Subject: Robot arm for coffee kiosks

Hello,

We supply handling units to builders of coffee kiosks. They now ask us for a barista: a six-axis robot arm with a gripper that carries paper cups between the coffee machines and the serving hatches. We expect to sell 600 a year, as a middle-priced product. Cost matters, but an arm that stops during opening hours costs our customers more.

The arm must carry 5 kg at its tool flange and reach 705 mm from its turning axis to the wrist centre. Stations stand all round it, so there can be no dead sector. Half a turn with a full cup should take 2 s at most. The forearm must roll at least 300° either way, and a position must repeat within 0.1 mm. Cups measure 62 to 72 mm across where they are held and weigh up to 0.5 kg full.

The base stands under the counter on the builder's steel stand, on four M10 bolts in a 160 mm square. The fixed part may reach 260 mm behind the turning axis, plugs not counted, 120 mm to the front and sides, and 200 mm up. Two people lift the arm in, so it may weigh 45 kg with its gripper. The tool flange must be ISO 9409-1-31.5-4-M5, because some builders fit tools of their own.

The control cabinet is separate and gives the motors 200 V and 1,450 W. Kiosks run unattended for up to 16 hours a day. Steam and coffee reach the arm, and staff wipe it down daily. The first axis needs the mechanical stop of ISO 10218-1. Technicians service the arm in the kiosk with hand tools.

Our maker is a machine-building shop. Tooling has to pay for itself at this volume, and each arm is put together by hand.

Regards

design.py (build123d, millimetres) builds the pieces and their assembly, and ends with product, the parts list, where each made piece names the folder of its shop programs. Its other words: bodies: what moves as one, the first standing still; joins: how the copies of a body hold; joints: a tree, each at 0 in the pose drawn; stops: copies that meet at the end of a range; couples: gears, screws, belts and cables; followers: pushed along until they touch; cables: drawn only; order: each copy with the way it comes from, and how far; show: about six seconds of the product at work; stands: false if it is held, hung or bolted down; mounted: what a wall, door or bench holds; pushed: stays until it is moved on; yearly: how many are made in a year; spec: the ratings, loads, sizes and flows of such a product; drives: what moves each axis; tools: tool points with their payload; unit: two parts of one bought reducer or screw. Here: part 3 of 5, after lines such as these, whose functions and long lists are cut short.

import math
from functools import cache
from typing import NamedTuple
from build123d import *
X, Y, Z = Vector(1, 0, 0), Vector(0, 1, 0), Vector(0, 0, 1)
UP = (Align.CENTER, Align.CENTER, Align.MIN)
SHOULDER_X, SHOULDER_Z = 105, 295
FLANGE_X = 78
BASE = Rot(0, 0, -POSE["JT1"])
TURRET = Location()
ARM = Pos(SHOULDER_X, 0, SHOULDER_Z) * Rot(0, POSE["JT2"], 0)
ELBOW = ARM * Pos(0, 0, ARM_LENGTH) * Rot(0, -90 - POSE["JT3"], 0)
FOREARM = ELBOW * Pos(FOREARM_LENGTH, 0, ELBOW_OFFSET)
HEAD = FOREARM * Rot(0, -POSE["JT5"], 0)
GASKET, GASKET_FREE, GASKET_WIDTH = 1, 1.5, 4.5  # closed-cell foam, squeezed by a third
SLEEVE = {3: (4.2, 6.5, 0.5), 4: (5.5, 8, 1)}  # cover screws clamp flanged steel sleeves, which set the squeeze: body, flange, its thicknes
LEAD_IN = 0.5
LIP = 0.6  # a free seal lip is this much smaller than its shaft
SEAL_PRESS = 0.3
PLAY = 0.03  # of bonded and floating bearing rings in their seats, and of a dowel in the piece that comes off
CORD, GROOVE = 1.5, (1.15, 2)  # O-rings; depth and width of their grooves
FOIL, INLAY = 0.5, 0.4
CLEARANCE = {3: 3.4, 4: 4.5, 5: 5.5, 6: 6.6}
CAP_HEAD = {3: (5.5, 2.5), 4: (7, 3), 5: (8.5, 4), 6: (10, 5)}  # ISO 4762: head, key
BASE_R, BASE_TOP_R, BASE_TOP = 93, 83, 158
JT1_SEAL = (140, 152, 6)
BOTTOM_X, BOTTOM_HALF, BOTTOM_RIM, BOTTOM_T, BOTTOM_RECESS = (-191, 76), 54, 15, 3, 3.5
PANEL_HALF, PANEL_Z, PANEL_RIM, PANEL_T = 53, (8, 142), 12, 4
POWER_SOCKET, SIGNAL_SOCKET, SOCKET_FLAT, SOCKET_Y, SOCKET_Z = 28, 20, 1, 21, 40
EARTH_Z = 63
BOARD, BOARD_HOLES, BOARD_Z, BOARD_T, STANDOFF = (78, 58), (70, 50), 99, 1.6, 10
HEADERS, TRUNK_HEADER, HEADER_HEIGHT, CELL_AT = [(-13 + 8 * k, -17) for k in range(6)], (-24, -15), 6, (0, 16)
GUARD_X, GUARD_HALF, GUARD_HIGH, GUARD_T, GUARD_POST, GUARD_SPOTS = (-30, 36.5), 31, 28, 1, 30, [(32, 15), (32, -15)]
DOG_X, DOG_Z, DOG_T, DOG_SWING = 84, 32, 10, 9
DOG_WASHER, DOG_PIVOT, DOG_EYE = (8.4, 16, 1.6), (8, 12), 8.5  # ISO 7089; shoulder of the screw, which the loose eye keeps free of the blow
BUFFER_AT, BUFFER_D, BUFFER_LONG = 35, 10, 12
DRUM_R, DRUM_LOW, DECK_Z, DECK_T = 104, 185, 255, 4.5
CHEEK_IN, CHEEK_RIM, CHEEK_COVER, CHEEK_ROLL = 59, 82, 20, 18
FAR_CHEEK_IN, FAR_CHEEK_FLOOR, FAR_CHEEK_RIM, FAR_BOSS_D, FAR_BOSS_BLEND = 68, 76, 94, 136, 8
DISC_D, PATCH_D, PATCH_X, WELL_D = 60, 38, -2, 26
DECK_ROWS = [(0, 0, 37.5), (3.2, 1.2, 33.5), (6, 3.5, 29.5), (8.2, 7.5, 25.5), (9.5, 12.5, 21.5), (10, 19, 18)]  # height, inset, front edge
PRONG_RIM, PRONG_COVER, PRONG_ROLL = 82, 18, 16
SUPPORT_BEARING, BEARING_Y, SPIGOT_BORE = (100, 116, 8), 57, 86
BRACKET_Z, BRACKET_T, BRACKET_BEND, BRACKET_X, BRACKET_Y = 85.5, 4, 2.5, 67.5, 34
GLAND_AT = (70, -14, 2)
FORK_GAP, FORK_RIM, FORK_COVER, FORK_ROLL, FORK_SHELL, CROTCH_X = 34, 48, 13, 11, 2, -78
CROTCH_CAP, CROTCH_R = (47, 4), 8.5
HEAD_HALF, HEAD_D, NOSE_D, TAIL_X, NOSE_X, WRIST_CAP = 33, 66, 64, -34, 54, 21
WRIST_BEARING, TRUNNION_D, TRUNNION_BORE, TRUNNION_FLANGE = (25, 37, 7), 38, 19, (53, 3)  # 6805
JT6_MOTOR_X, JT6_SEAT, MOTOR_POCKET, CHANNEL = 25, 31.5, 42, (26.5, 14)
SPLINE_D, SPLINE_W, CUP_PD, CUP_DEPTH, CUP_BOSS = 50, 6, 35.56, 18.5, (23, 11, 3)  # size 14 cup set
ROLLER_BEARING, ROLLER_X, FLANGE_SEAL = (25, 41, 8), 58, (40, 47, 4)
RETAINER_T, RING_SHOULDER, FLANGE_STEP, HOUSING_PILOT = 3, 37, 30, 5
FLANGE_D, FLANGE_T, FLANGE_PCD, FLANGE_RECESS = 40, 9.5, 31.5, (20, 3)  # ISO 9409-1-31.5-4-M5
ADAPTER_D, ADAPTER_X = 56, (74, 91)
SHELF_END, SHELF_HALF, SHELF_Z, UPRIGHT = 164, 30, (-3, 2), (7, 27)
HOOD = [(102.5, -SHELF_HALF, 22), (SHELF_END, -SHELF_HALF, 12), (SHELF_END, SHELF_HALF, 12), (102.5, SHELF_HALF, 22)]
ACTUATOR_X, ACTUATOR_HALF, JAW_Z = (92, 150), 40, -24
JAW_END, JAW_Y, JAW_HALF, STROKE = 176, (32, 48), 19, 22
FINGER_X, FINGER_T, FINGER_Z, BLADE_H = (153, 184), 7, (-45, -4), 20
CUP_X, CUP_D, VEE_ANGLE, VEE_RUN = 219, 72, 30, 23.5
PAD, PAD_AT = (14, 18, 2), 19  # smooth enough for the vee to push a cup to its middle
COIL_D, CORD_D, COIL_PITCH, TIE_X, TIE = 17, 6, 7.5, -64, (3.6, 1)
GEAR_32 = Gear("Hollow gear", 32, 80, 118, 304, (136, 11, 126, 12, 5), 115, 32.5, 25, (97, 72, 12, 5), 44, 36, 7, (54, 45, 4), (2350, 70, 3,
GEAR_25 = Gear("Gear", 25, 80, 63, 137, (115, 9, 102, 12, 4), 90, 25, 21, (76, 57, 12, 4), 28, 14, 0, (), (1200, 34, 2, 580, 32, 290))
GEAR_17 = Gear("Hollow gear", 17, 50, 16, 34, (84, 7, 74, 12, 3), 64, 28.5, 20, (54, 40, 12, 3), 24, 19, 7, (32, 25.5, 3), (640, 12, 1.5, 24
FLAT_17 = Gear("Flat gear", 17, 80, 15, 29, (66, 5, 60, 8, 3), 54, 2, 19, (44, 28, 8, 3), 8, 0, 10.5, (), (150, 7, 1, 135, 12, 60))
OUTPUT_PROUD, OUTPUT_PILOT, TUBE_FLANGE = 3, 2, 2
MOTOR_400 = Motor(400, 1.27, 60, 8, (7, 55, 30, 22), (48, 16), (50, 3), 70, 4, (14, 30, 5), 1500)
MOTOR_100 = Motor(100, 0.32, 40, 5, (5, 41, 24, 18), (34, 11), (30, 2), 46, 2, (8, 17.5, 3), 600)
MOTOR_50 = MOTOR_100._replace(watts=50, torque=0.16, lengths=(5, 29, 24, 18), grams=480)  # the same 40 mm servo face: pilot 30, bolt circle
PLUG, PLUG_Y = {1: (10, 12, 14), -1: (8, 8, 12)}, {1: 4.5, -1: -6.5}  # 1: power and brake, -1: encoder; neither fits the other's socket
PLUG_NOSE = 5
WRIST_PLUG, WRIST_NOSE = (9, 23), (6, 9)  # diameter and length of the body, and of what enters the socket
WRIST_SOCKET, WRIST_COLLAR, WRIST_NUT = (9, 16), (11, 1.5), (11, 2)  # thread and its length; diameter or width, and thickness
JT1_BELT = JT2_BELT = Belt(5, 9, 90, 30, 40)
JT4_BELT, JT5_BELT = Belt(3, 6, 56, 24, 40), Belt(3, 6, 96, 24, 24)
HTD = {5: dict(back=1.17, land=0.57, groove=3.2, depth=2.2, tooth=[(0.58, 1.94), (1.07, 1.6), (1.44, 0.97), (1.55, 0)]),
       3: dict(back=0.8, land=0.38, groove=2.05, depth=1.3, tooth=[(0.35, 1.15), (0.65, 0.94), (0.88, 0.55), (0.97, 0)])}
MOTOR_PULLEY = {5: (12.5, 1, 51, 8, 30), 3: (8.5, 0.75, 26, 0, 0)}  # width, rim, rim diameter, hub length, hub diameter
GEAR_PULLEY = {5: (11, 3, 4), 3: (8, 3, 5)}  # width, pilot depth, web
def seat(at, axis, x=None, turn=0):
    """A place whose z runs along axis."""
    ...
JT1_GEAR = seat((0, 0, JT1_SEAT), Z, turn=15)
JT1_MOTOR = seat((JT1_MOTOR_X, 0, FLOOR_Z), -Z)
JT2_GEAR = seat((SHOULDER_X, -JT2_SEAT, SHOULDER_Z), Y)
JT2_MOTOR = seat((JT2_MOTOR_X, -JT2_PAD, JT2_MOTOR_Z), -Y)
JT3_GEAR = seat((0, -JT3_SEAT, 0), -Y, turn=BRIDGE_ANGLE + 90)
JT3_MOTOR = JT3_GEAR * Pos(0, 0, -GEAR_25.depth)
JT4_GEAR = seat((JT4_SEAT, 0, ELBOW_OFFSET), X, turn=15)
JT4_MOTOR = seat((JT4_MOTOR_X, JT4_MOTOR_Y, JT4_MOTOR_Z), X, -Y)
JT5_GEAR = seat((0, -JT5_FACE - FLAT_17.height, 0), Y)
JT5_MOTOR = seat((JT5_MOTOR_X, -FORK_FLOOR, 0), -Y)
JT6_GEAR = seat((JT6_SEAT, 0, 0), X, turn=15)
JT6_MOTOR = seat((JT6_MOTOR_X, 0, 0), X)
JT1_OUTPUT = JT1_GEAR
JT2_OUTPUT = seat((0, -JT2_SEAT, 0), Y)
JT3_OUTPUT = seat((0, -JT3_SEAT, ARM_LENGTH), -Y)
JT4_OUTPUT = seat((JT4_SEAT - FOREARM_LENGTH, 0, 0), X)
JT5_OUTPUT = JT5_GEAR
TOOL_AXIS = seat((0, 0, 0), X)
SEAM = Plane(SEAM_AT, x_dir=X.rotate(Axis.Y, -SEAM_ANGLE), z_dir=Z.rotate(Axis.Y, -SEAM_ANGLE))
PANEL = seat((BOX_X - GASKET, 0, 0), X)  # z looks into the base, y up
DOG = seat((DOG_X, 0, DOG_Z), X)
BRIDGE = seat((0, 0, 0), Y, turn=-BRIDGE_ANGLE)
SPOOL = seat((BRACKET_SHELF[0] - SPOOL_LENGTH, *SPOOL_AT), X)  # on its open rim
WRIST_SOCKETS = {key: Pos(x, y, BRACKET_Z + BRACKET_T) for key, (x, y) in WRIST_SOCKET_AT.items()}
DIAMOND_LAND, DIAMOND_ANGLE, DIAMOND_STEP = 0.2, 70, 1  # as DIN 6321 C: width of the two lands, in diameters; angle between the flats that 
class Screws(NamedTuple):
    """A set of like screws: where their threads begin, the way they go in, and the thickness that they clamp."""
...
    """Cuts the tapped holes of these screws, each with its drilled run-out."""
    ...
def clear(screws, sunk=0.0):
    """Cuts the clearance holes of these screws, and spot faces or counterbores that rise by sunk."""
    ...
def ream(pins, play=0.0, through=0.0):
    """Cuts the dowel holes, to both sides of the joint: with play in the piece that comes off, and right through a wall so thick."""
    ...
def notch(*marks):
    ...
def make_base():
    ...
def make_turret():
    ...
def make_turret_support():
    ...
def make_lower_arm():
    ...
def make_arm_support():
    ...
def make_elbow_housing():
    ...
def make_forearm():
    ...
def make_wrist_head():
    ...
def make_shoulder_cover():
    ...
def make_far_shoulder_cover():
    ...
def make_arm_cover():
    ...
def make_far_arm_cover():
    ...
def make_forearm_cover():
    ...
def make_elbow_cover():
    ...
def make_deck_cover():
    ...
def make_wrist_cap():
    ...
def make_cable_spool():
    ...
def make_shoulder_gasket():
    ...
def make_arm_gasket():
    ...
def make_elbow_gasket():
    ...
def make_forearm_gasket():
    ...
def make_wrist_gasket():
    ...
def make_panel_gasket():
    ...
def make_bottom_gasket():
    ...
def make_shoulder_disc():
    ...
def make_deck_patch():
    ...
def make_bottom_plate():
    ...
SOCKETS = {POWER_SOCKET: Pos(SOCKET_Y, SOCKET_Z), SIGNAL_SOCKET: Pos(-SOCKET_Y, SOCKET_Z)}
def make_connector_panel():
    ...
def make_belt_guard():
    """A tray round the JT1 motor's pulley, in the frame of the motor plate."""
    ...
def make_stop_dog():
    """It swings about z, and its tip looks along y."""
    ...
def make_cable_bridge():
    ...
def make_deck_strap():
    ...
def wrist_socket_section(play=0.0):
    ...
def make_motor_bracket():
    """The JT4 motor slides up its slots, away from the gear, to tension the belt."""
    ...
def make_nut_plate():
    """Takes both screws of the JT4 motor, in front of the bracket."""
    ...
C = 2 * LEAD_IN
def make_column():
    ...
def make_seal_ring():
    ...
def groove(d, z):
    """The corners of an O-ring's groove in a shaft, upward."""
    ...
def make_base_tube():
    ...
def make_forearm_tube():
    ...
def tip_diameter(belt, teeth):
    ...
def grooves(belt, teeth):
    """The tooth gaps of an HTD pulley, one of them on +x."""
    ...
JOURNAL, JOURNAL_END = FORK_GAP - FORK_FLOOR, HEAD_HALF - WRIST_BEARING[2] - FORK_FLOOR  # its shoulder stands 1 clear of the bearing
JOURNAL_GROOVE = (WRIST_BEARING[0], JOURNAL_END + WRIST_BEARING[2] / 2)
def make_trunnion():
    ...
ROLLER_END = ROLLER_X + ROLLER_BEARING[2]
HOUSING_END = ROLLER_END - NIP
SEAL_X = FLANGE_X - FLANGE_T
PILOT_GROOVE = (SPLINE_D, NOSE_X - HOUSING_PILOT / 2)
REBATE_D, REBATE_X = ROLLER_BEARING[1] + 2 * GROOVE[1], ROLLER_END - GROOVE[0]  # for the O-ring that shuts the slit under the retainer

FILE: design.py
BEARING_HOUSING = [(RING_SHOULDER, NOSE_X - HOUSING_PILOT), (SPLINE_D - PLAY - C, NOSE_X - HOUSING_PILOT), (SPLINE_D - PLAY, NOSE_X - HOUSING_PILOT + LEAD_IN), *groove(*PILOT_GROOVE),
                   (SPLINE_D - PLAY, NOSE_X), (NOSE_D, NOSE_X), (NOSE_D, HOUSING_END - LEAD_IN), (NOSE_D - C, HOUSING_END), (REBATE_D, HOUSING_END), (REBATE_D, REBATE_X),
                   (ROLLER_BEARING[1] + 0.6, REBATE_X), (ROLLER_BEARING[1], REBATE_X - 0.3), (ROLLER_BEARING[1], ROLLER_X), (RING_SHOULDER, ROLLER_X)]
RETAINER = [(RING_SHOULDER, ROLLER_END), (NOSE_D - 1, ROLLER_END), (NOSE_D - 1, ROLLER_END + RETAINER_T), (51, ROLLER_END + RETAINER_T), (51, SEAL_X + FLANGE_SEAL[2]),
            (FLANGE_SEAL[1] + C, SEAL_X + FLANGE_SEAL[2]), (FLANGE_SEAL[1], SEAL_X + FLANGE_SEAL[2] - LEAD_IN), (FLANGE_SEAL[1], SEAL_X - 0.5), (RING_SHOULDER, SEAL_X - 0.5)]
TOOL_FLANGE = [(0, ROLLER_X + 4), (CUP_BOSS[1], ROLLER_X + 4), (CUP_BOSS[1], ROLLER_X + 0.2), (ROLLER_BEARING[0] - C, ROLLER_X + 0.2), (ROLLER_BEARING[0], ROLLER_X + 0.2 + LEAD_IN), (ROLLER_BEARING[0], ROLLER_END),
               (FLANGE_STEP, ROLLER_END), (FLANGE_STEP, SEAL_X), (FLANGE_D - C, SEAL_X), (FLANGE_D, SEAL_X + LEAD_IN), (FLANGE_D, FLANGE_X - LEAD_IN), (FLANGE_D - C, FLANGE_X),
               (FLANGE_RECESS[0] + C, FLANGE_X), (FLANGE_RECESS[0], FLANGE_X - LEAD_IN), (FLANGE_RECESS[0], FLANGE_X - FLANGE_RECESS[1]), (0, FLANGE_X - FLANGE_RECESS[1])]
CUP_X_END = JT6_SEAT + SPLINE_W + CUP_DEPTH
CLAMP_DISC = [(0, CUP_X_END - 3), (CUP_BOSS[1] - 0.02 - C, CUP_X_END - 3), (CUP_BOSS[1] - 0.02, CUP_X_END - 3 + LEAD_IN), (CUP_BOSS[1] - 0.02, CUP_X_END), (FLANGE_STEP - 1, CUP_X_END), (FLANGE_STEP - 1, ROLLER_X),
              (CUP_BOSS[1] - 0.02, ROLLER_X), (CUP_BOSS[1] - 0.02, ROLLER_X + 3 - LEAD_IN), (CUP_BOSS[1] - 0.02 - C, ROLLER_X + 3), (0, ROLLER_X + 3)]
ADAPTER = [(12, FLANGE_X), (FLANGE_D + 0.03, FLANGE_X), (FLANGE_D + 0.03, ADAPTER_X[0] + LEAD_IN), (FLANGE_D + 0.03 + C, ADAPTER_X[0]), (ADAPTER_D - C, ADAPTER_X[0]), (ADAPTER_D, ADAPTER_X[0] + LEAD_IN),
           (ADAPTER_D, ADAPTER_X[1] - LEAD_IN), (ADAPTER_D - C, ADAPTER_X[1]), (12, ADAPTER_X[1])]


def make_bearing_housing():
    with BuildPart() as housing:
        add(turned(BEARING_HOUSING))
        clear(NOSE_SCREWS)
    return housing.part


def make_bearing_retainer():
    with BuildPart() as retainer:
        add(turned(RETAINER))
        clear(NOSE_SCREWS)
        notch(RETAINER_MARK)
    return retainer.part


def make_tool_flange():
    with BuildPart() as flange:
        add(turned(TOOL_FLANGE))
        ream(TOOL_PIN)
        ream(CUP_PINS.shanks)
        tap(CUP_SCREWS, TOOL_SCREWS)
        notch(FLANGE_MARK)
    return flange.part


def make_clamp_disc():
    """Centres the flexspline on the flange and clamps the bearing's inner ring."""
    with BuildPart() as disc:
        add(turned(CLAMP_DISC))
        clear(CUP_SCREWS)
        ream(CUP_PINS, PLAY)
    return disc.part


def make_gripper_adapter():
    with BuildPart() as adapter:
        add(turned(ADAPTER))
        clear(TOOL_SCREWS, 10)
        bore(seat(TOOL_PIN.spots[0], -Z), [(TOOL_PIN.shanks.size, TOOL_PIN.length / 2 + 1)])
        ream(SHELF_PINS)
        tap(SHELF_SCREWS)
        notch(ADAPTER_MARK)
    return adapter.part


SHELF = [(ADAPTER_X[1], -SHELF_HALF, 1), *HOOD[1:3], (ADAPTER_X[1], SHELF_HALF, 1)]


def make_gripper_bracket():
    thick, high = UPRIGHT
    with BuildPart() as bracket:
        add(prism(SHELF, level, SHELF_Z[0], high + 1, draft=0))
        add(block(ADAPTER_X[1] + thick, 200, -50, 50, SHELF_Z[1], 50), mode=CUT)
        add(prism(oblong(-SHELF_HALF, SHELF_HALF, -50, high, 24), front, 80, 200, draft=0), mode=Mode.INTERSECT)
        clear(SHELF_SCREWS.at(TOOL_AXIS))
        clear(ACTUATOR_SCREWS)
        ream(SHELF_PINS.at(TOOL_AXIS), PLAY)
        ream(ACTUATOR_PINS)
        tap(HOOD_SCREWS)
    return bracket.part


GRIP_AT = 12  # travel at which the pads meet that cup; they take cups from 55 to 80
VEE_Y = (CUP_D / 2 + PAD[2]) / math.cos(math.radians(VEE_ANGLE)) + GRIP_AT
VEE_RISE = VEE_RUN * math.tan(math.radians(VEE_ANGLE))
FINGER = [(FINGER_X[0], -JAW_Y[1] - FINGER_T, 1), (CUP_X - VEE_RUN - 3, -JAW_Y[1] - FINGER_T, 12), (CUP_X, -VEE_Y - 6.5, 14), (CUP_X + VEE_RUN + 2.5, VEE_RISE - VEE_Y - 5.3, 2),
          (CUP_X + VEE_RUN + 1, VEE_RISE + math.tan(math.radians(VEE_ANGLE)) - VEE_Y, 0.5), (CUP_X, -VEE_Y, 9), (CUP_X - VEE_RUN, VEE_RISE - VEE_Y, 1.5), (CUP_X - VEE_RUN - 8, -JAW_Y[1], 9), (FINGER_X[0], -JAW_Y[1], 1)]


def make_near_finger():
    with BuildPart() as finger:
        add(prism(FINGER, level, *FINGER_Z, draft=0))
        add(block(FINGER_X[1], 300, -100, 0, FINGER_Z[0] + BLADE_H, 10), mode=CUT)
        clear(FINGER_SCREWS, 5)
    return finger.part


def make_far_finger():
    with BuildPart() as finger:
        add(make_near_finger())
        mirror(about=Plane.XZ, mode=Mode.REPLACE)
    return finger.part


def make_encoder_board():
    with BuildPart() as board:
        with BuildSketch():
            Rectangle(*BOARD)
            with GridLocations(*BOARD_HOLES, 2, 2):
                Circle(1.6, mode=CUT)
            with Locations(CELL_AT), Locations((-23.24, 6), (23.24, -6)):  # pegs of the cell holder
                Circle(1.32, mode=CUT)
        extrude(amount=BOARD_T)
    return board.part


# ---------------------------------------------------------------- bought parts, to their sizes
def gear_levels(gear):
    """Inside a unit: pitch diameter, the teeth from and to, the output's underside, the rollers' middle and size."""
    low = -gear.depth + min(7, gear.depth)
    under = gear.height - (18 if gear.depth > 5 else 12)
    return 2.54 * gear.size, low, low + min(0.42 * gear.size, under - low - 2), under, under + (6 if gear.depth > 5 else 3), gear.body / 30


def key_way(motor, low, high):
    d, _, key = motor.shaft
    return block(0, d / 2 + 0.4 * key + 0.2, -key / 2, key / 2, low, high)

def make_gear_housing(gear):
    """Case with the circular spline and the outer race of the output bearing."""
    pd, low, high, under, mid, roller = gear_levels(gear)
    (d, t, *_), top, race = gear.flange, gear.height - OUTPUT_PROUD, gear.output[0] + 0.6
    with BuildPart() as case:
        add(turned([(gear.shaft + 0.6, -gear.depth), (gear.body - 1, -gear.depth), (gear.body, 0.5 - gear.depth), (gear.body, 0), (d, 0), (d, t), (gear.body, t), (gear.body, top - 0.5), (gear.body - 1, top),
                    (race + 5, top), (race + 5, top - 3), (race, top - 3), (race, mid + roller), (race + 2 * roller, mid), (race, mid - roller), (race, under - 0.3), (pd + 3, under - 0.3), (pd + 3, high),
                    (pd + 0.1, high), (pd + 0.1, low - 0.5), (gear.shaft + 0.6, low - 0.5)]))
        if gear is GEAR_17:
            add([peg(p, Z, JT4_FLANGE_THREADS.size, t) for p in JT4_FLANGE_THREADS.spots], mode=CUT)
        else:
            clear(flange_screws(gear, 0))
        if gear is GEAR_25:
            add(peg((0, 0, -gear.depth), Z, MOTOR_400.pilot[0], MOTOR_400.pilot[1] + 0.5), mode=CUT)
            add([peg(p, Z, 4, JT3_MOTOR_SCREWS.thread) for p in JT3_MOTOR_SCREWS.spots], mode=CUT)
    return case.part


def make_gear_rollers(gear):
    *_, mid, roller = gear_levels(gear)
    d = gear.output[0] + 0.6
    with BuildPart() as rollers:
        add(turned([(d, mid - roller), (d + 2 * roller, mid), (d, mid + roller), (d - 2 * roller, mid)]))
    return rollers.part


def make_lip_seal(shaft, d, width, z=0.0):
    with BuildPart() as seal:
        wall = (d - shaft) / 4
        add(turned([(d, z), (d, z + width), (shaft + wall, z + width), (shaft - LIP, z + width / 2), (shaft - LIP, z + width / 4), (shaft + wall, z + width / 4), (shaft + 1.8 * wall, z + 0.75 * width), (d - wall, z + 0.75 * width), (d - wall, z)]))
    return seal.part


def make_shaft_seal(shaft, d, width):
    return make_lip_seal(shaft, d + SEAL_PRESS, width)


def make_gear_seal(gear):
    return make_lip_seal(gear.output[0], gear.output[0] + 5.6, 3, gear.height - OUTPUT_PROUD - 3)


def make_gear_output(gear):
    """Output flange: the inner race of the crossed roller bearing."""
    _, _, _, under, mid, roller = gear_levels(gear)
    d, top, screws = gear.output[0], gear.height, OUTPUT_THREADS[gear]
    middle = [(gear.shaft + 5, top), (gear.shaft + 5, top - TUBE_FLANGE), (gear.shaft + 0.6, top - TUBE_FLANGE)] if gear.input else [(0, top), (0, under + 5), (gear.shaft + 0.6, under + 5)]
    with BuildPart() as output:
        add(turned([(gear.shaft + 0.6, under), (d, under), (d, mid - roller), (d - 2 * roller, mid), (d, mid + roller), (d, top - 0.5), (d - 1, top), *middle]))
        add([peg(p, -Z, screws.size, screws.thread) for p in screws.spots], mode=CUT)
        ream(OUTPUT_PINS[gear])
    return output.part


def make_gear_flexspline(gear):
    pd, low, high, under, *_ = gear_levels(gear)
    with BuildPart() as cup:
        add(turned([(pd - 1.6, low), (pd - 0.3, low), (pd - 0.3, high), (pd - 0.7, high), (pd - 0.7, under - 0.5), (gear.shaft + 12, under - 0.5), (gear.shaft + 12, under), (gear.shaft + 2, under),
                    (gear.shaft + 2, under - 1.2), (pd - 1.6, under - 1.2)]))
    return cup.part


def make_gear_input(gear):
    """Input shaft with the wave generator."""
    pd, low, high, under, *_ = gear_levels(gear)
    end = -gear.depth - gear.tail
    with BuildPart() as shaft:
        add(ring(gear.bore, gear.shaft, end + (4 if gear is GEAR_25 else 0), gear.height - TUBE_FLANGE - 1 if gear.input else under + 4.5))
        add(ring(gear.shaft - 1, pd - 2.2, low, high))
        if gear.input:
            add(ring(gear.bore, gear.input[0], end, -gear.depth - 0.4))
            add([peg(p, Z, gear.input[2], 5.5) for p in circle(gear.input[1], 6, end)], mode=CUT)
        elif gear.bore:
            add(key_way(MOTOR_400, end, under + 5), mode=CUT)
        else:
            add(block(0, gear.shaft / 2 + 1.2, -1.5, 1.5, end + 1, end + 9))
    return shaft.part


def motor_case(motor):
    """The square section, grooved at the corners for the screws."""
    with BuildSketch() as section:
        RectangleRounded(motor.square, motor.square, motor.corner)
        with PolarLocations(motor.pcd / 2 + 5, 4, 45):
            SlotCenterToCenter(10, 8, mode=CUT)
    return section.sketch


@cache
def make_motor_stator(motor):
    flange, stator, *_ = motor.lengths
    with BuildPart() as case:
        with BuildSketch():
            RectangleRounded(motor.square, motor.square, motor.corner)
        extrude(amount=-flange)
        extrude(Pos(0, 0, -flange) * motor_case(motor), amount=-stator)
        Cylinder(motor.pilot[0] / 2, motor.pilot[1], align=UP)
        add(peg((0, 0, -flange - 3), -Z, motor.square / 2 + 1, stator - 6), mode=CUT)
        Hole(motor.shaft[0] / 2 + 0.1)
        clear(motor_screws(motor, 0))
    return case.part


@cache
def make_motor_brake(motor):
    """Its front face lies on z = 0."""
    with BuildPart() as brake:
        extrude(motor_case(motor), amount=-motor.lengths[2])
        add(peg((0, 0, 0), -Z, 0.7 * motor.square + 1, 5), mode=CUT)
        Hole(motor.shaft[0] / 2 + 0.5)
    return brake.part


@cache
def make_motor_encoder(motor):
    """Its front face lies on z = 0; the two sockets are in its flat."""
    (d, face), length = motor.encoder, motor.lengths[3]
    with BuildPart() as encoder:
        add(peg((0, 0, 0), -Z, d, length))
        fillet(encoder.faces().sort_by(Axis.Z)[0].edges(), 2)
        split(bisect_by=front(face), keep=Keep.BOTTOM)
        add(peg((0, 0, 0), -Z, 2 * (face - PLUG_NOSE) - 1, 8), mode=CUT)
        add([Pos(face, PLUG_Y[hand], -length / 2) * room for hand in PLUG for room in socket_room(PLUG[hand], hand)], mode=CUT)
    return encoder.part


def plug_nose(size, hand, play=0.0):
    """What enters the socket: the insert, its key, and the latch on the side that hand names, with its barb."""
    (_, wide, high), end = size, -PLUG_NOSE - play
    y, z, latch = wide / 2 - 1 + play, high / 2 - 1 + play, wide / 2 + 0.6
    return [block(end, 1, -y, y, -z, z), block(end, 1, -1 - play, 1 + play, *sorted((0, hand * (z + 0.7)))),
            block(end + 1.5, size[0], *sorted((hand * (latch - 6 * play), hand * (latch + 0.8 + play))), -2 - play, 2 + play),
            block(end + 1.5, play - 2, *sorted((hand * latch, hand * (latch + 1.3 + play))), -2 - play, 2 + play)]


def socket_room(size, hand):
    return plug_nose(size, hand, 0.1)


@cache
def make_plug(size, hand):
    """It stands on x = 0."""
    long, wide, high = size
    with BuildPart() as plug:
        add(block(0, long, -wide / 2, wide / 2, -high / 2, high / 2))
        add(block(long - 1.5, long, *sorted((0, hand * (wide / 2 + 1))), -2, 2))  # root of the latch
        add(plug_nose(size, hand))
    return plug.part


def wrist_nose(hand, play=0.0):
    """What enters a wrist socket: the nose, its latch, and a key that differs between power and encoder."""
    (d, long), top = WRIST_NOSE, WRIST_COLLAR[1]
    d, latch = d + 2 * play, top - long / 2 + play
    return [turned([(0, top - long - play), (d, top - long - play), (d, latch - 2), (d + 0.7, latch - 0.5), (d + 0.7, latch), (d, latch), (d, top), (0, top)]),
            block(-0.75 - hand / 4 - play, 0.75 + hand / 4 + play, -d / 2 - 0.4, 0, top - 2 - play, top)]


@cache
def make_wrist_plug(hand):
    (d, long), low = WRIST_PLUG, WRIST_COLLAR[1]
    with BuildPart() as plug:
        add(turned([(0, low), (d, low), (d, low + long - 6), (d - 1, low + long - 6), (d - 2, low + long), (0, low + long)]))
        add(wrist_nose(hand))
    return plug.part


@cache
def make_wrist_socket(hand):
    """Its collar lies on z = 0."""
    with BuildPart() as socket:
        Cylinder(WRIST_COLLAR[0] / 2, WRIST_COLLAR[1], align=UP)
        extrude(wrist_socket_section(), amount=-WRIST_SOCKET[1])
        add(wrist_nose(hand, 0.05), mode=CUT)
    return socket.part


@cache
def make_motor_rotor(motor):
    """Shaft with its key, magnets, brake disc and encoder disc."""
    (flange, stator, brake, _), (d, long, key) = motor.lengths, motor.shaft
    back = -flange - stator
    with BuildPart() as rotor:
        add(turned([(0, back - brake - 6), (d, back - brake - 6), (d, long - 0.5), (d - 1, long), (0, long)]))
        add(peg((0, 0, -flange - 3.3), -Z, motor.square / 2, stator - 6.6))
        add(peg((0, 0, back - 1), -Z, 0.7 * motor.square, 3.5))
        add(peg((0, 0, back - brake - 5), -Z, 2 * (motor.encoder[1] - PLUG_NOSE) - 2, 2))
        add(block(0, d / 2 + 0.4 * key, -key / 2, key / 2, 7, long - 1))
        if motor is MOTOR_50:
            add(peg((0, 0, long), -Z, 3, 8), mode=CUT)
    return rotor.part


def set_screw_height(belt):
    width, _, _, hub, _ = MOTOR_PULLEY[belt.pitch]
    return -(width + hub) / 2 if hub else 0


@cache
def make_motor_pulley(belt, motor, flanged=True):
    """The belt's middle lies on z = 0, the hub below it; the set screw faces the key from across the shaft."""
    width, rim, rim_d, hub, hub_d = MOTOR_PULLEY[belt.pitch]
    with BuildPart() as pulley:
        Cylinder(tip_diameter(belt, belt.driver) / 2, width - 2 * rim * flanged)
        extrude(grooves(belt, belt.driver), amount=width, both=True, mode=CUT)
        if flanged:
            add([peg((0, 0, s * width / 2), Z * -s, rim_d, rim) for s in (1, -1)])
        if hub:
            add(peg((0, 0, -width / 2), -Z, hub_d, hub))
        Hole(motor.shaft[0] / 2)
        add(key_way(motor, -20, 20), mode=CUT)
        add(peg((0, 0, set_screw_height(belt)), -X, 4 if hub else 3, 20), mode=CUT)
    return pulley.part


def belt_lean(belt):
    return math.asin((belt.radius(belt.driven) - belt.radius(belt.driver)) / belt.centres)


def belt_point(belt, s, h):
    """The point s along the loop, clockwise from the top of the driven pulley, and h outside the pitch line."""
    r1, r2, a, c = belt.radius(belt.driven), belt.radius(belt.driver), belt_lean(belt), belt.centres
    run, wrap = c * math.cos(a), r2 * (math.pi - 2 * a)
    s %= belt.pitch * belt.teeth
    if s < run:
        return (r1 + h) * math.sin(a) + s * math.cos(a), (r1 + h) * math.cos(a) - s * math.sin(a)
    if s < run + wrap:
        t = math.pi / 2 - a - (s - run) / r2
        return c + (r2 + h) * math.cos(t), (r2 + h) * math.sin(t)
    s -= run + wrap
    if s < run:
        return c + (r2 + h) * math.sin(a) - s * math.cos(a), -(r2 + h) * math.cos(a) - s * math.sin(a)
    t = a - math.pi / 2 - (s - run) / r1
    return (r1 + h) * math.cos(t), (r1 + h) * math.sin(t)


def make_belt(belt):
    """Round the driven pulley at the origin and the motor's on +x."""
    form, a, c = HTD[belt.pitch], belt_lean(belt), belt.centres
    half = [(u, -form["land"] - depth) for u, depth in form["tooth"]]
    teeth = [belt_point(belt, k * belt.pitch + u, h) for k in range(belt.teeth) for u, h in [(-u, h) for u, h in half[::-1]] + half]
    r1, r2 = (belt.radius(n) + form["back"] for n in (belt.driven, belt.driver))
    (x1, y1), (x2, y2) = (r1 * math.sin(a), r1 * math.cos(a)), (c + r2 * math.sin(a), r2 * math.cos(a))
    with BuildPart() as loop:
        with BuildLine() as back:
            Line((x1, y1), (x2, y2))
            ThreePointArc((x2, y2), (c + r2, 0), (x2, -y2))
            Line((x2, -y2), (x1, -y1))
            ThreePointArc((x1, -y1), (-r1, 0), (x1, y1))
        extrude(Pos(0, 0, -belt.width / 2) * Face(back.wire(), [Wire.make_polygon(teeth)]), amount=belt.width, dir=Z)
    return loop.part


def raceway(d, width):
    return [(d, 0.7 * width), (d - 0.3 * width, 0.55 * width), (d - 0.3 * width, 0.45 * width), (d, 0.3 * width)]


def make_inner_ring(size):
    d, od, width = size
    land = d + 0.32 * (od - d)
    with BuildPart() as race:
        add(turned([(d, 0), (d, width), (land, width), *raceway(land, width), (land, 0)]))
    return race.part


def make_outer_ring(size):
    """With the rolling elements and their seals."""
    d, od, width = size
    lip, land = d + 0.32 * (od - d) + 0.1, od - 0.32 * (od - d)
    with BuildPart() as race:
        add(turned([(lip, 0.3), (land, 0.3), (land, 0), (od, 0), (od, width), (land, width), (land, width - 0.3), (lip, width - 0.3), *raceway(lip, width)]))
    return race.part


def make_circular_spline():
    with BuildPart() as spline:
        add(ring(CUP_PD + 0.07, SPLINE_D, 0, SPLINE_W))
        chamfer(spline.edges().filter_by(GeomType.CIRCLE).group_by(SortBy.RADIUS)[-1], 0.5)
        clear(SPLINE_SCREWS)
    return spline.part


def make_flexspline():
    (boss, hole, thick), end = CUP_BOSS, SPLINE_W + CUP_DEPTH
    with BuildPart() as cup:
        add(turned([(CUP_PD - 1.5, 0.3), (CUP_PD - 0.25, 0.3), (CUP_PD - 0.25, SPLINE_W), (CUP_PD - 0.7, SPLINE_W + 0.5), (CUP_PD - 0.7, end - 1.7), (CUP_PD - 3.7, end - 0.4), (boss, end - 0.4), (boss, end),
                    (hole, end), (hole, end - thick), (boss, end - thick), (boss, end - 0.9), (CUP_PD - 4, end - 0.9), (CUP_PD - 1.5, end - 2)]))
        clear(CUP_SCREWS.at(JT6_GEAR.inverse() * TOOL_AXIS))
        ream(CUP_PINS.at(JT6_GEAR.inverse() * TOOL_AXIS))
    return cup.part


WAVE_SCREW = Screws([Vector(0, 0, MOTOR_50.shaft[1])], -Z, 3, 8, 2)


def make_wave_generator():
    """In the motor's frame; its keyed hub is drawn onto the shaft's end by one screw."""
    (d, long, _), low = MOTOR_50.shaft, JT6_SEAT - JT6_MOTOR_X + 0.3
    high = low + SPLINE_W - 0.3
    with BuildPart() as plug:
        add(turned([(d, low - 3), (14.6, low - 3), (14.6, low), (27, low), (27, low + 1.5), (31, low + 1.5), (31, low), (CUP_PD - 1.8, low), (CUP_PD - 1.8, high), (14.6, high), (14.6, long + WAVE_SCREW.grip),
                    (CLEARANCE[3], long + WAVE_SCREW.grip), (CLEARANCE[3], long), (d, long)]))
        add(key_way(MOTOR_50, 0, long), mode=CUT)
    return plug.part


@cache
def make_screw(kind, size, length):
    head, key = CAP_HEAD[size]
    tip = [(0, -length), (0.76 * size, -length), (size, 0.12 * size - length)]
    profile = {"ISO4762": [(size, 0), (head, 0), (head, 0.9 * size), (0.9 * head, size), (0, size)], "ISO10642": [(size, -0.62 * size), (2.24 * size, 0), (0, 0)], "ISO4026": [(size, 0), (0, 0)]}[kind]
    with BuildPart() as screw:
        add(turned(tip + profile))
        with BuildSketch(level(profile[-1][1])):
            RegularPolygon({"ISO4762": key, "ISO10642": key - 0.5, "ISO4026": size / 2}[kind] / 2, 6, major_radius=False)
        extrude(amount=-(0.44 if kind == "ISO10642" else 0.55) * size, mode=CUT)
    return screw.part


@cache
def make_sleeve(size):
    """It stands on z = 0, with its flange on top."""
    (d, flange, t), length = SLEEVE[size], sleeve_length(size)
    with BuildPart() as sleeve:
        add(turned([(size + 0.3, 0), (d - 0.4, 0), (d, 0.5), (d, length - t), (flange, length - t), (flange, length), (size + 0.3, length)]))
    return sleeve.part


@cache
def make_dowel(d, length):
    with BuildPart() as pin:
        Cylinder((d + 0.01) / 2, length, align=UP)  # m6
        chamfer(pin.edges().filter_by(GeomType.CIRCLE), d / 10)
    return pin.part


@cache
def make_diamond_pin(d, length):
    """Its head stands on z = 0 with the lands along y, and floats 0.07 each way along x in a hole of d. The m6 shank is pressed in up to the head."""
    head, shank, step = d - PLAY, d - DIAMOND_STEP + 0.01, length / 2
    land = polar(head / 2, math.degrees(math.acos(DIAMOND_LAND)))
    slope = math.tan(math.radians(DIAMOND_ANGLE / 2))
    waist = land.X + land.Y * slope
    with BuildPart() as pin:
        add(turned([(0, 0), (head - C, 0), (head, LEAD_IN), (head, step), (0, step)]))
        with BuildSketch():
            Polygon((waist, 0), (0, waist / slope), (-waist, 0), (0, -waist / slope), align=None)
        extrude(amount=step, mode=Mode.INTERSECT)
        add(turned([(0, step), (shank, step), (shank, length - LEAD_IN), (shank - LEAD_IN, length), (0, length)]))
    return pin.part


def make_ring(hole, d, length):
    """A washer or a plain bush."""
    with BuildPart() as part:
        add(ring(hole, d, 0, length))
    return part.part


def make_buffer():
    with BuildPart() as buffer:
        Cylinder(BUFFER_D / 2, BUFFER_LONG, align=UP)
    return buffer.part


O_RINGS = {"Trunnion": WRIST_BEARING[0] - 2 * CORD, "Housing": SPLINE_D - 2 * CORD, "Retainer": ROLLER_BEARING[1]}


def make_cable_bush():
    """Lines the trunnion, in which the JT6 cables twist"""
    d, hole, top = TRUNNION_BORE + 0.1, TRUNNION_BORE - 2, TRUNNION_FLANGE[1]
    with BuildPart() as bush:
        add(turned([(hole, JOURNAL_END), (d, JOURNAL_END), (d, top), (hole + 8, top), (hole + 8, top + 1), (hole, top + 1)]))
        fillet(bush.edges().filter_by(GeomType.CIRCLE).group_by(SortBy.RADIUS)[0], 0.8)
    return bush.part


def make_o_ring(hole):
    with BuildPart() as seal:
        Torus((hole + CORD) / 2, CORD / 2)
    return seal.part


def make_shoulder_screw():
    (d, long), size, thread = DOG_PIVOT, DOG_SCREW.size, DOG_SCREW.length
    with BuildPart() as screw:
        add(turned([(0, -thread), (size - 1.2, -thread), (size, 0.6 - thread), (size, -2.6), (4.6, -2.6), (4.6, 0), (d, 0), (d, long), (13, long), (13, long + 5), (12, long + 5.5), (0, long + 5.5)]))
        with BuildSketch(level(long + 5.5)):
            RegularPolygon(2, 6, major_radius=False)
        extrude(amount=-3.3, mode=CUT)
    return screw.part


def make_guard_post():
    with BuildPart() as post:
        with BuildSketch():
            RegularPolygon(2.75, 6, major_radius=False)
        extrude(amount=GUARD_POST)
        add(peg((0, 0, 0), -Z, GUARD_POSTS.size, GUARD_POSTS.length))
        add(peg((0, 0, GUARD_POST), -Z, GUARD_SCREWS.size, 8), mode=CUT)
    return post.part


def make_hexagon(flats, thread, length):
    """A nut or a tapped standoff."""
    with BuildPart() as nut:
        with BuildSketch():
            RegularPolygon(flats / 2, 6, major_radius=False)
            Circle(thread / 2, mode=CUT)
        extrude(amount=length)
    return nut.part


def make_panel_socket(d):
    """The power socket has 30 pins, the smaller signal socket 19 sleeves."""
    with BuildPart() as socket:
        add(turned([(0, 14), (d - 4, 14), (d - 4, 8), (d, 8), (d, -PANEL_T), (d + 7, -PANEL_T), (d + 7, -PANEL_T - 3), (d + 2, -PANEL_T - 3), (d + 2, -20), (d - 3, -20), (d - 3, -9), (0, -9)]))
        add(block(-d, d, d / 2 - SOCKET_FLAT, d, -PANEL_T, 8), mode=CUT)
        if d == POWER_SOCKET:
            add([peg(p, -Z, 1.5, 8) for p in circle(19, 16, -9) + circle(12, 10, -9) + circle(5, 4, -9)])
        else:
            add(peg((0, 0, -9), -Z, d - 6, 10))
            add([peg(p, -Z, 1, 10) for p in circle(10.5, 12, -10) + circle(5.5, 6, -10) + circle(0, 1, -10)], mode=CUT)
        add(block(-1, 1, d / 2 - 2.7, d / 2, -20, -9))  # key
    return socket.part


def make_earth_tag():
    with BuildPart() as tag:
        add(ring(4.3, 8, 0, EARTH_SCREW.grip))
        add(block(3, 9, -2, 2, 0, EARTH_SCREW.grip))
        add(peg((8, 0, 2.2), X, 4, 7))
    return tag.part


def make_sealing_cap():
    d, width = CROTCH_CAP[0] + SEAL_PRESS, CROTCH_CAP[1]
    with BuildPart() as cap:
        add(turned([(0, 0), (d, 0), (d, width - 0.5), (d - 1, width), (d - 4, width), (d - 4, 1.5), (0, 1.5)]))
    return cap.part


GLAND_LENGTH = 22


def make_gland():
    with BuildPart() as gland:
        add(make_hexagon(15, CORD_D, 3.5))
        add(turned([(CORD_D, -8), (12, -8), (12, 5.5), (16.8, 5.5), (16.7, 16), (12, GLAND_LENGTH), (CORD_D, GLAND_LENGTH)]))
    return gland.part


CORD_PLUG, CORD_PLUG_REACH = seat((ACTUATOR_X[0] + 7, -ACTUATOR_HALF, -13), -Y, -X, 10), (22, 9)


def make_cord_plug():
    """M8 angled plug; the cord leaves along x."""
    reach, high = CORD_PLUG_REACH
    with BuildPart() as plug:
        add(turned([(0, -6), (8, -6), (8, 0), (13, 0), (13, high + 4), (9, high + 7), (0, high + 7)]))
        add(turned([(0, 0), (11, 0), (11, reach - 8), (13, reach - 8), (13, reach - 2), (9, reach), (0, reach)], seat((0, 0, high), X)))
    return plug.part


TIE_LOOP = [(-FORK_GAP + 0.05, -38.2, 0.3), (-FORK_GAP + 0.05, 38.2, 0.3), (-56.2, 37.2, 10), (-69.7, 8, 4), (-60.7, -36, 11)]


def make_cable_tie():
    wide, thick = TIE
    with BuildPart() as tie:
        add(prism(TIE_LOOP, level, -wide / 2, wide / 2, -thick, 0))
        add(block(-56, -50, -43, -37, -3, 3))  # lock
        add(prism(TIE_LOOP, level, -wide, wide, draft=0), mode=CUT)
    return tie.part


def make_harness_tie(tie):
    (wide, thick), (y, z) = TIE, tie.half
    loop = oblong(-y, y, thick, thick + 2 * z, 1.5)
    with BuildPart() as part:
        add(prism(loop, front, -wide / 2, wide / 2, -thick, 0))
        add([block(-wide / 2, wide / 2, tie.eye.Y, 0, 0, thick), peg(tie.eye, Z, 7, thick)])
        add(block(-2.5, 2.5, y + 0.2, y + 4, z - 1, z + 3))  # lock
        add([prism(loop, front, -wide, wide, draft=0), peg(tie.eye, Z, CLEARANCE[3], thick)], mode=CUT)
    return part.part


RACK_X = (ACTUATOR_X[1] - 9, ACTUATOR_X[1] + 0.3)
FAR_JAW = Pos(0, 0, 2 * JAW_Z) * Rot(180, 0, 0)


def make_actuator_body():
    with BuildPart() as body:
        add(prism(oblong(*ACTUATOR_X, -ACTUATOR_HALF, ACTUATOR_HALF, 2), level, 2 * JAW_Z - SHELF_Z[0], SHELF_Z[0], draft=0))
        add([block(RACK_X[0] - 0.1, RACK_X[0] + 5.1, -50, 50, JAW_Z - 11.1, JAW_Z + 11.1), block(RACK_X[0], 160, -50, 50, JAW_Z - 8.1, JAW_Z + 8.1)], mode=CUT)  # T-slot of the jaws
        add([peg(p, -Z, 4, ACTUATOR_SCREWS.thread) for p in ACTUATOR_SCREWS.spots], mode=CUT)
        ream(ACTUATOR_PINS, PLAY)
        add(CORD_PLUG * peg((0, 0, 0), -Z, 8, 8), mode=CUT)
    return body.part


def make_actuator_jaw():
    with BuildPart() as jaw:
        add(block(RACK_X[1], JAW_END, -JAW_Y[1], -JAW_Y[0], JAW_Z - JAW_HALF, JAW_Z + JAW_HALF))
        add(block(RACK_X[0], RACK_X[1], -JAW_Y[1], -JAW_Y[0], JAW_Z + 0.1, JAW_Z + 8))
        add(block(RACK_X[0], ACTUATOR_X[1], -JAW_Y[1], 8, JAW_Z + 0.1, JAW_Z + 8))  # rack
        add(block(RACK_X[0], RACK_X[0] + 5, -JAW_Y[1], 8, JAW_Z + 0.1, JAW_Z + 11))
        add([peg(p, Y, 4, FINGER_SCREWS.thread) for p in FINGER_SCREWS.spots], mode=CUT)
    return jaw.part


# ---------------------------------------------------------------- the drives in place
FRAMES = {"base": BASE, "turret": TURRET, "lower arm": ARM, "elbow": ELBOW, "forearm": FOREARM, "head": HEAD, "flange": HEAD}
LINKS = list(FRAMES)
TOOL, REAR = HEAD * TOOL_AXIS, BASE * PANEL
GEAR_OF = {1: GEAR_32, 2: GEAR_32, 3: GEAR_25, 4: GEAR_17, 5: FLAT_17}
MOTOR_OF = {1: MOTOR_400, 2: MOTOR_400, 3: MOTOR_400, 4: MOTOR_100, 5: MOTOR_100, 6: MOTOR_50}
BELT_OF = {1: JT1_BELT, 2: JT2_BELT, 4: JT4_BELT, 5: JT5_BELT}
CARRIER = {1: "base", 2: "turret", 3: "elbow", 4: "elbow", 5: "forearm", 6: "head"}
GEAR_AT = {1: BASE * JT1_GEAR, 2: JT2_GEAR, 3: ELBOW * JT3_GEAR, 4: ELBOW * JT4_GEAR, 5: FOREARM * JT5_GEAR, 6: HEAD * JT6_GEAR}
OUTPUT_AT = {1: JT1_OUTPUT, 2: ARM * JT2_OUTPUT, 3: ARM * JT3_OUTPUT, 4: FOREARM * JT4_OUTPUT, 5: HEAD * JT5_OUTPUT}
PLATE_AT = {1: BASE * JT1_MOTOR, 2: JT2_MOTOR, 5: FOREARM * JT5_MOTOR}
MOTOR_AT = {1: PLATE_AT[1] * Rot(0, 0, 180), 2: PLATE_AT[2] * Rot(0, 0, 180), 3: ELBOW * JT3_MOTOR, 4: ELBOW * JT4_MOTOR, 5: PLATE_AT[5], 6: HEAD * JT6_MOTOR}


class Stage(NamedTuple):
    """Where a belt, its shafts and its pulleys lie with the teeth in mesh."""
    belt: Location
    input: Location
    driven: Location
    rotor: Location
    driver: Location


def stage(joint):
    gear, belt, axis = GEAR_OF[joint], BELT_OF[joint], heading(GEAR_AT[joint], Z)
    (width, pilot, _), end = GEAR_PULLEY[belt.pitch], -gear.depth - gear.tail
    middle = end + pilot - width / 2 if gear.input else end + 0.5 + MOTOR_PULLEY[belt.pitch][0] / 2
    toward = MOTOR_AT[joint].position - GEAR_AT[joint].position
    plane = seat(GEAR_AT[joint].position + axis * middle, axis, toward - axis * toward.dot(axis))
    first = 90 - math.degrees(belt_lean(belt))
    second = first + math.degrees(belt.centres * math.cos(belt_lean(belt)) / belt.radius(belt.driver))
    shaft, driver = plane * Pos(0, 0, -middle) * Rot(0, 0, first), plane * Pos(belt.centres, 0, 0) * Rot(0, 0, second)
    return Stage(plane, shaft, shaft * Pos(0, 0, end if gear.input else middle), seat(MOTOR_AT[joint].position, heading(MOTOR_AT[joint], Z), heading(driver, X)), driver * Rot(180 * (joint == 2), 0, 0))


STAGE = {joint: stage(joint) for joint in BELT_OF}


def plug_place(joint, hand):
    motor = MOTOR_OF[joint]
    return MOTOR_AT[joint] * Pos(motor.encoder[1], PLUG_Y[hand], motor.lengths[3] / 2 - sum(motor.lengths))


def behind(joint, parts):
    return MOTOR_AT[joint] * Pos(0, 0, -sum(MOTOR_OF[joint].lengths[:parts]))


def near(y):
    return Pos(0, -y, 0) * Rot(90, 0, 0)


def far(y):
    return Pos(0, y, 0) * Rot(-90, 0, 0)


def pad_place(hand, flank):
    return HEAD * Pos(CUP_X, hand * VEE_Y, FINGER_Z[0] + BLADE_H / 2) * Rot(0, 0, -hand * flank * VEE_ANGLE) * Pos(flank * PAD_AT, 0, 0) * Rot(hand * 90, 0, 0)


def set_screw(joint):
    belt, d = BELT_OF[joint], MOTOR_OF[joint].shaft[0]
    size, length = (4, 8) if belt.pitch == 5 else (3, 5)
    return Screws([Vector(-d / 2 - length, 0, set_screw_height(belt))], X, size, length, 0, length, "ISO4026")


# Each set of screws: the body that it moves with, and the frame that it is given in.
FASTENINGS = {
    "JT1 gear": ("base", BASE, JT1_FLANGE_SCREWS),
    "JT1 plate": ("base", BASE, JT1_PLATE_SCREWS),
    "JT1 motor": ("base", PLATE_AT[1], LARGE_MOTOR_SCREWS),
    "bottom plate": ("base", BASE, BOTTOM_SCREWS),
    "panel": ("base", REAR, PANEL_SCREWS),
    "standoffs": ("base", REAR, STANDOFF_SCREWS),
    "board": ("base", REAR, BOARD_SCREWS),
    "earth": ("base", REAR, EARTH_SCREW),
    "base earths": ("base", BASE, BASE_EARTHS),
    "guard": ("base", PLATE_AT[1], GUARD_SCREWS),

    "column": ("turret", TURRET, COLUMN_SCREWS),
    "JT1 output": ("turret", TURRET, TURRET_SCREWS),
    "JT2 gear": ("turret", TURRET, JT2_FLANGE_SCREWS),
    "JT2 plate": ("turret", TURRET, JT2_PLATE_SCREWS),
    "JT2 motor": ("turret", PLATE_AT[2], LARGE_MOTOR_SCREWS),
    "turret support": ("turret", TURRET, CHEEK_BOLTS),
    "shoulder cover": ("turret", TURRET, CHEEK_SCREWS),
    "far shoulder cover": ("turret", TURRET, FAR_CHEEK_SCREWS),
    "deck strap": ("turret", TURRET, STRAP_SCREWS),
    "deck cover": ("turret", TURRET, DECK_SCREWS),
    "JT2 output": ("lower arm", ARM, JT2_OUTPUT_SCREWS),
    "JT3 output": ("lower arm", ARM, JT3_OUTPUT_SCREWS),
    "arm support": ("lower arm", ARM, PRONG_BOLTS),
    "arm cover": ("lower arm", ARM, PRONG_SCREWS),
    "far arm cover": ("lower arm", ARM, FAR_PRONG_SCREWS),
    "eye": ("lower arm", ARM, EYE_SCREW),
    "far eye": ("lower arm", ARM, FAR_EYE_SCREW),
    "arm earth": ("lower arm", ARM, ARM_EARTH),
    "JT3 gear": ("elbow", ELBOW, JT3_FLANGE_SCREWS),
    "JT3 motor": ("elbow", GEAR_AT[3], JT3_MOTOR_SCREWS),
    "JT4 gear": ("elbow", ELBOW, JT4_FLANGE_SCREWS),
    "JT4 plate": ("elbow", ELBOW, BRACKET_SCREWS),
    "JT4 motor": ("elbow", MOTOR_AT[4], JT4_MOTOR_SCREWS),
    "bridge": ("elbow", ELBOW * BRIDGE, BRIDGE_SCREWS),
    "elbow cover": ("elbow", ELBOW, HUMP_SCREWS),
    "JT4 output": ("forearm", FOREARM, JT4_OUTPUT_SCREWS),
    "JT5 gear": ("forearm", FOREARM, JT5_FLANGE_SCREWS),
    "JT5 plate": ("forearm", FOREARM, JT5_PLATE_SCREWS),
    "JT5 motor": ("forearm", PLATE_AT[5], SMALL_MOTOR_SCREWS),
    "trunnion": ("forearm", FOREARM * TRUNNION, TRUNNION_SCREWS),
    "forearm cover": ("forearm", FOREARM, FORK_SCREWS),
    "far forearm cover": ("forearm", FOREARM, FAR_FORK_SCREWS),
    "JT5 output": ("head", HEAD, JT5_OUTPUT_SCREWS),
    "JT6 motor": ("head", HEAD, JT6_MOTOR_SCREWS),
    "JT6 gear": ("head", GEAR_AT[6], SPLINE_SCREWS),
    "nose": ("head", TOOL, NOSE_SCREWS),
    "wrist cap": ("head", HEAD, WRIST_CAP_SCREWS),
    "JT6 output": ("flange", TOOL, CUP_SCREWS),
    "adapter": ("flange", TOOL, TOOL_SCREWS),
    "gripper bracket": ("flange", TOOL, SHELF_SCREWS),
    "actuator": ("flange", HEAD, ACTUATOR_SCREWS),
    "hood": ("flange", HEAD, HOOD_SCREWS),
    "near finger": ("near jaw", HEAD, FINGER_SCREWS),
    "far finger": ("far jaw", HEAD * FAR_JAW, FINGER_SCREWS),
    "base tie": ("base", BASE, BASE_TIE_SCREW),
    "turret tie": ("turret", TURRET, TURRET_TIE_SCREW),
    "cheek tie": ("turret", TURRET, CHEEK_TIE_SCREW),
    "prong tie": ("lower arm", ARM, PRONG_TIE_SCREW),
    "prong guide": ("lower arm", ARM, PRONG_GUIDE_SCREWS),
    "bridge guide": ("elbow", ELBOW, BRIDGE_GUIDE_SCREWS),
    "bridge tie": ("elbow", ELBOW, BRIDGE_TIE_SCREW),
    "elbow tie": ("elbow", ELBOW, ELBOW_TIE_SCREW),
    "wrist ties": ("forearm", FOREARM, WRIST_TIE_SCREWS),
    "spool": ("elbow", ELBOW * SPOOL, SPOOL_SCREWS),
    "wave generator": ("JT6 rotor", MOTOR_AT[6], WAVE_SCREW),
    **{f"JT{j} driven": (f"JT{j} input", STAGE[j].input, pulley_screws(GEAR_OF[j], BELT_OF[j])) for j in (1, 2, 4)},
    "JT5 driven": ("JT5 input", STAGE[5].driven, set_screw(5)),
    **{f"JT{j} driver": (f"JT{j} rotor", STAGE[j].driver, set_screw(j)) for j in STAGE},
}
# The sets that have sleeves, and the copy that these are pressed into.
SLEEVED = {"panel": "Connector panel-1", "shoulder cover": "Shoulder cover-1", "far shoulder cover": "Far shoulder cover-1", "arm cover": "Arm cover-1", "far arm cover": "Far arm cover-1",
           "elbow cover": "Elbow cover-1", "forearm cover": "Forearm cover-1", "far forearm cover": "Forearm cover-2", "wrist cap": "Wrist cap-1"}
# Each set of dowels: its body and frame, and the copy that it is pressed into. A diamond pin's frame has the pilot on its z.
DOWELLED = {
    "turret support": ("turret", TURRET, CHEEK_PINS, "Turret-1"),
    "arm support": ("lower arm", ARM, PRONG_PINS, "Lower arm-1"),
    "adapter": ("flange", TOOL, TOOL_PIN, "Gripper adapter-1"),
    "JT1 output": ("turret", OUTPUT_AT[1], OUTPUT_PINS[GEAR_32], "Column-1"),
    "column": ("turret", TURRET, COLUMN_PIN, "Column-1"),
    "JT2 output": ("lower arm", OUTPUT_AT[2], OUTPUT_PINS[GEAR_32], "Lower arm-1"),
    "JT3 output": ("lower arm", OUTPUT_AT[3], OUTPUT_PINS[GEAR_25], "Lower arm-1"),
    "JT4 output": ("forearm", OUTPUT_AT[4], OUTPUT_PINS[GEAR_17], "Forearm-1"),
    "JT5 output": ("head", OUTPUT_AT[5], OUTPUT_PINS[FLAT_17], "Wrist head-1"),
    "JT6 output": ("flange", TOOL, CUP_PINS, "Tool flange-1"),
    "gripper bracket": ("flange", TOOL, SHELF_PINS, "Gripper adapter-1"),
    "actuator": ("flange", HEAD, ACTUATOR_PINS, "Gripper bracket-1"),
}
EARTH_TAGS = [REAR * Pos(0, EARTH_Z, 0), *[BASE * seat(p, -Z, x) for p, x in zip(BASE_EARTHS.spots, (-X, -Y))], ARM * seat(ARM_EARTH.spots[0], Y, -Z)]


def sleeves(name):
    placed = []
    for key in SLEEVED:
        _, frame, s = FASTENINGS[key]
        turn = Pos(0, 0, sleeve_length(s.size)) * Rot(180, 0, 0) if key == "panel" else Location()
        placed += [frame * seat(p, -s.way) * turn * make_sleeve(s.size) for p in s.spots if s.sleeve == name]
    return placed


def sleeve_names(key):
    name = FASTENINGS[key][2].sleeve
    owners = [owner for owner in SLEEVED if FASTENINGS[owner][2].sleeve == name for _ in FASTENINGS[owner][2].spots]
    return [f"{name}-{k}" for k, owner in enumerate(owners, 1) if owner == key]


def screws(name):
    return [frame * seat(p - s.way * s.grip, -s.way) * make_screw(s.kind, s.size, s.length) for _, frame, s in FASTENINGS.values() if s.name == name for p in s.spots]


def screw_names(key):
    s, before = FASTENINGS[key][2], list(FASTENINGS.values())[:list(FASTENINGS).index(key)]
    first = sum(len(other.spots) for *_, other in before if other.name == s.name) + 1
    return [f"{s.name}-{first + k}" for k in range(len(s.spots))]


def dowels(name):
    return [frame * seat(p - s.way * s.length / 2, s.way) * make_dowel(s.size, s.length) for _, frame, s, _ in DOWELLED.values() if s.name == name for p in s.spots]


def diamond_pins(name):
    """Their lands lie across the line to the pilot."""
    return [frame * seat(p - s.way * s.length / 2, s.way, Vector(p.X, p.Y)) * make_diamond_pin(s.size, s.length) for _, frame, s, _ in DOWELLED.values() if s.name == name for p in s.spots]


def dowel_names(key):
    name = DOWELLED[key][2].name
    owners = [owner for owner, (_, _, s, _) in DOWELLED.items() if s.name == name for _ in s.spots]
    return [f"{name}-{k}" for k, owner in enumerate(owners, 1) if owner == key]


if __name__ == "__main__":
    assembly = Compound(children=[
        BASE * make_base(),  # Base-1
        BASE * make_bottom_plate(),  # Bottom plate-1
        BASE * Pos(0, 0, BOTTOM_RECESS + GASKET - GASKET_FREE) * make_bottom_gasket(),  # Bottom gasket-1
        REAR * make_connector_panel(),  # Connector panel-1
        REAR * make_panel_gasket(),  # Panel gasket-1
        REAR * Pos(0, BOARD_Z, STANDOFF) * make_encoder_board(),  # Encoder board-1
        *[REAR * Pos(p) * make_hexagon(5.5, 3, STANDOFF) for p in flat(BOARD_SPOTS)],  # Standoff
        REAR * SOCKETS[POWER_SOCKET] * make_panel_socket(POWER_SOCKET),  # Panel socket-1
        REAR * SOCKETS[SIGNAL_SOCKET] * make_panel_socket(SIGNAL_SOCKET),  # Signal socket-1
        REAR * SOCKETS[POWER_SOCKET] * make_hexagon(POWER_SOCKET + 4, POWER_SOCKET, 4),  # Socket nut-1
        REAR * SOCKETS[SIGNAL_SOCKET] * make_hexagon(SIGNAL_SOCKET + 4, SIGNAL_SOCKET, 4),  # Signal socket nut-1
        *[p * make_earth_tag() for p in EARTH_TAGS],  # Earth tag
        *[PLATE_AT[1] * Pos(p) * make_guard_post() for p in GUARD_POSTS.spots],  # Guard post
        PLATE_AT[1] * make_belt_guard(),  # Belt guard-1
        BASE * DOG * make_ring(*DOG_WASHER),  # Dog washer-1
        BASE * DOG * Pos(0, 0, DOG_WASHER[2]) * Rot(0, 0, -DOG_SWING) * make_stop_dog(),  # Stop dog-1
        BASE * DOG * make_shoulder_screw(),  # Shoulder screw-1
        *[BASE * DOG * Pos(p) * make_buffer() for p in BUFFER_SPOTS],  # Buffer
        BASE * Pos(0, 0, BASE_TOP - JT1_SEAL[2]) * make_shaft_seal(*JT1_SEAL),  # Turret seal-1
        OUTPUT_AT[1] * make_base_tube(),  # Base tube-1
        TURRET * make_column(),  # Column-1
        TURRET * make_turret(),  # Turret-1
        TURRET * make_seal_ring(),  # Seal ring-1
        TURRET * make_turret_support(),  # Turret support-1
        near(CHEEK_RIM + GASKET) * make_shoulder_cover(),  # Shoulder cover-1
        far(FAR_CHEEK_RIM + GASKET) * make_far_shoulder_cover(),  # Far shoulder cover-1
        *[near(y) * make_shoulder_gasket() for y in (CHEEK_RIM, -FAR_CHEEK_RIM - GASKET_FREE)],  # Shoulder gasket
        *[Pos(SHOULDER_X, 0, SHOULDER_Z) * p * Pos(0, 0, GASKET + CHEEK_COVER - INLAY) * make_shoulder_disc() for p in (near(CHEEK_RIM), far(FAR_CHEEK_RIM))],  # Shoulder disc
        TURRET * make_deck_strap(),  # Deck strap-1
        Pos(0, 0, DECK_Z) * make_deck_cover(),  # Deck cover-1
        Pos(PATCH_X, 0, DECK_Z + DECK_ROWS[-1][0] - INLAY) * make_deck_patch(),  # Deck patch-1
        ARM * make_lower_arm(),  # Lower arm-1
        ARM * make_arm_support(),  # Arm support-1
        ARM * near(PRONG_RIM + GASKET) * make_arm_cover(),  # Arm cover-1
        ARM * far(PRONG_RIM + GASKET) * make_far_arm_cover(),  # Far arm cover-1
        *[ARM * near(y) * make_arm_gasket() for y in (PRONG_RIM, -PRONG_RIM - GASKET_FREE)],  # Arm gasket
        *[ARM * seat(s.spots[0], -s.way, s.way.cross(Z)) * make_hexagon(10, s.size, s.grip) for s in (EYE_SCREW, FAR_EYE_SCREW)],  # Lock nut
        *[p * far(BEARING_Y) * make_inner_ring(SUPPORT_BEARING) for p in (ARM, ELBOW)],  # Support bearing inner ring
        *[p * far(BEARING_Y) * make_outer_ring(SUPPORT_BEARING) for p in (ARM, ELBOW)],  # Support bearing outer ring
        *[pin for pin in dowels("Dowel")],  # Dowel
        *[pin for pin in dowels("Small dowel")],  # Small dowel
        *[pin for pin in diamond_pins("Diamond pin")],  # Diamond pin
        *[pin for pin in diamond_pins("Small diamond pin")],  # Small diamond pin
        ELBOW * make_elbow_housing(),  # Elbow housing-1
        ELBOW * SEAM.location * make_elbow_gasket(),  # Elbow gasket-1
        ELBOW * SEAM.offset(GASKET).location * make_elbow_cover(),  # Elbow cover-1
        ELBOW * make_motor_bracket(),  # Motor bracket-1
        MOTOR_AT[4] * make_nut_plate(),  # Nut plate-1
        *[ELBOW * WRIST_SOCKETS[j, 1] * make_wrist_socket(1) for j in (5, 6)],  # Wrist socket
        *[ELBOW * WRIST_SOCKETS[j, 1] * make_wrist_plug(1) for j in (5, 6)],  # Wrist plug
        *[ELBOW * WRIST_SOCKETS[j, -1] * make_wrist_socket(-1) for j in (5, 6)],  # Wrist encoder socket
        *[ELBOW * WRIST_SOCKETS[j, -1] * make_wrist_plug(-1) for j in (5, 6)],  # Wrist encoder plug
        *[ELBOW * p * Pos(0, 0, -BRACKET_T - WRIST_NUT[1]) * make_hexagon(WRIST_NUT[0], WRIST_SOCKET[0], WRIST_NUT[1]) for p in WRIST_SOCKETS.values()],  # Wrist socket nut
        ELBOW * BRIDGE * make_cable_bridge(),  # Cable bridge-1
        ELBOW * SPOOL * make_cable_spool(),  # Cable spool-1
        ELBOW * seat(GLAND_AT, X) * make_gland(),  # Gland-1
        OUTPUT_AT[4] * make_forearm_tube(),  # Forearm tube-1
        FOREARM * make_forearm(),  # Forearm-1
        *[FOREARM * p(FORK_RIM + GASKET) * make_forearm_cover() for p in (near, far)],  # Forearm cover
        *[FOREARM * near(y) * make_forearm_gasket() for y in (FORK_RIM, -FORK_RIM - GASKET_FREE)],  # Forearm gasket
        FOREARM * seat((CROTCH_X, 0, 0), -X) * make_sealing_cap(),  # Sealing cap-1
        FOREARM * front(TIE_X).location * make_cable_tie(),  # Cable tie-1
        FOREARM * TRUNNION * make_trunnion(),  # Trunnion-1
        FOREARM * TRUNNION * make_cable_bush(),  # Cable bush-1
        FOREARM * TRUNNION * Pos(0, 0, JOURNAL_GROOVE[1]) * make_o_ring(O_RINGS["Trunnion"]),  # Trunnion O-ring-1
        FOREARM * near(-HEAD_HALF) * make_inner_ring(WRIST_BEARING),  # Wrist bearing inner ring-1
        FOREARM * near(-HEAD_HALF) * make_outer_ring(WRIST_BEARING),  # Wrist bearing outer ring-1
        HEAD * make_wrist_head(),  # Wrist head-1
        HEAD * WRIST_CAP_AT * make_wrist_gasket(),  # Wrist gasket-1
        HEAD * WRIST_CAP_AT * Pos(0, 0, GASKET) * make_wrist_cap(),  # Wrist cap-1
        TOOL * make_bearing_housing(),  # Bearing housing-1
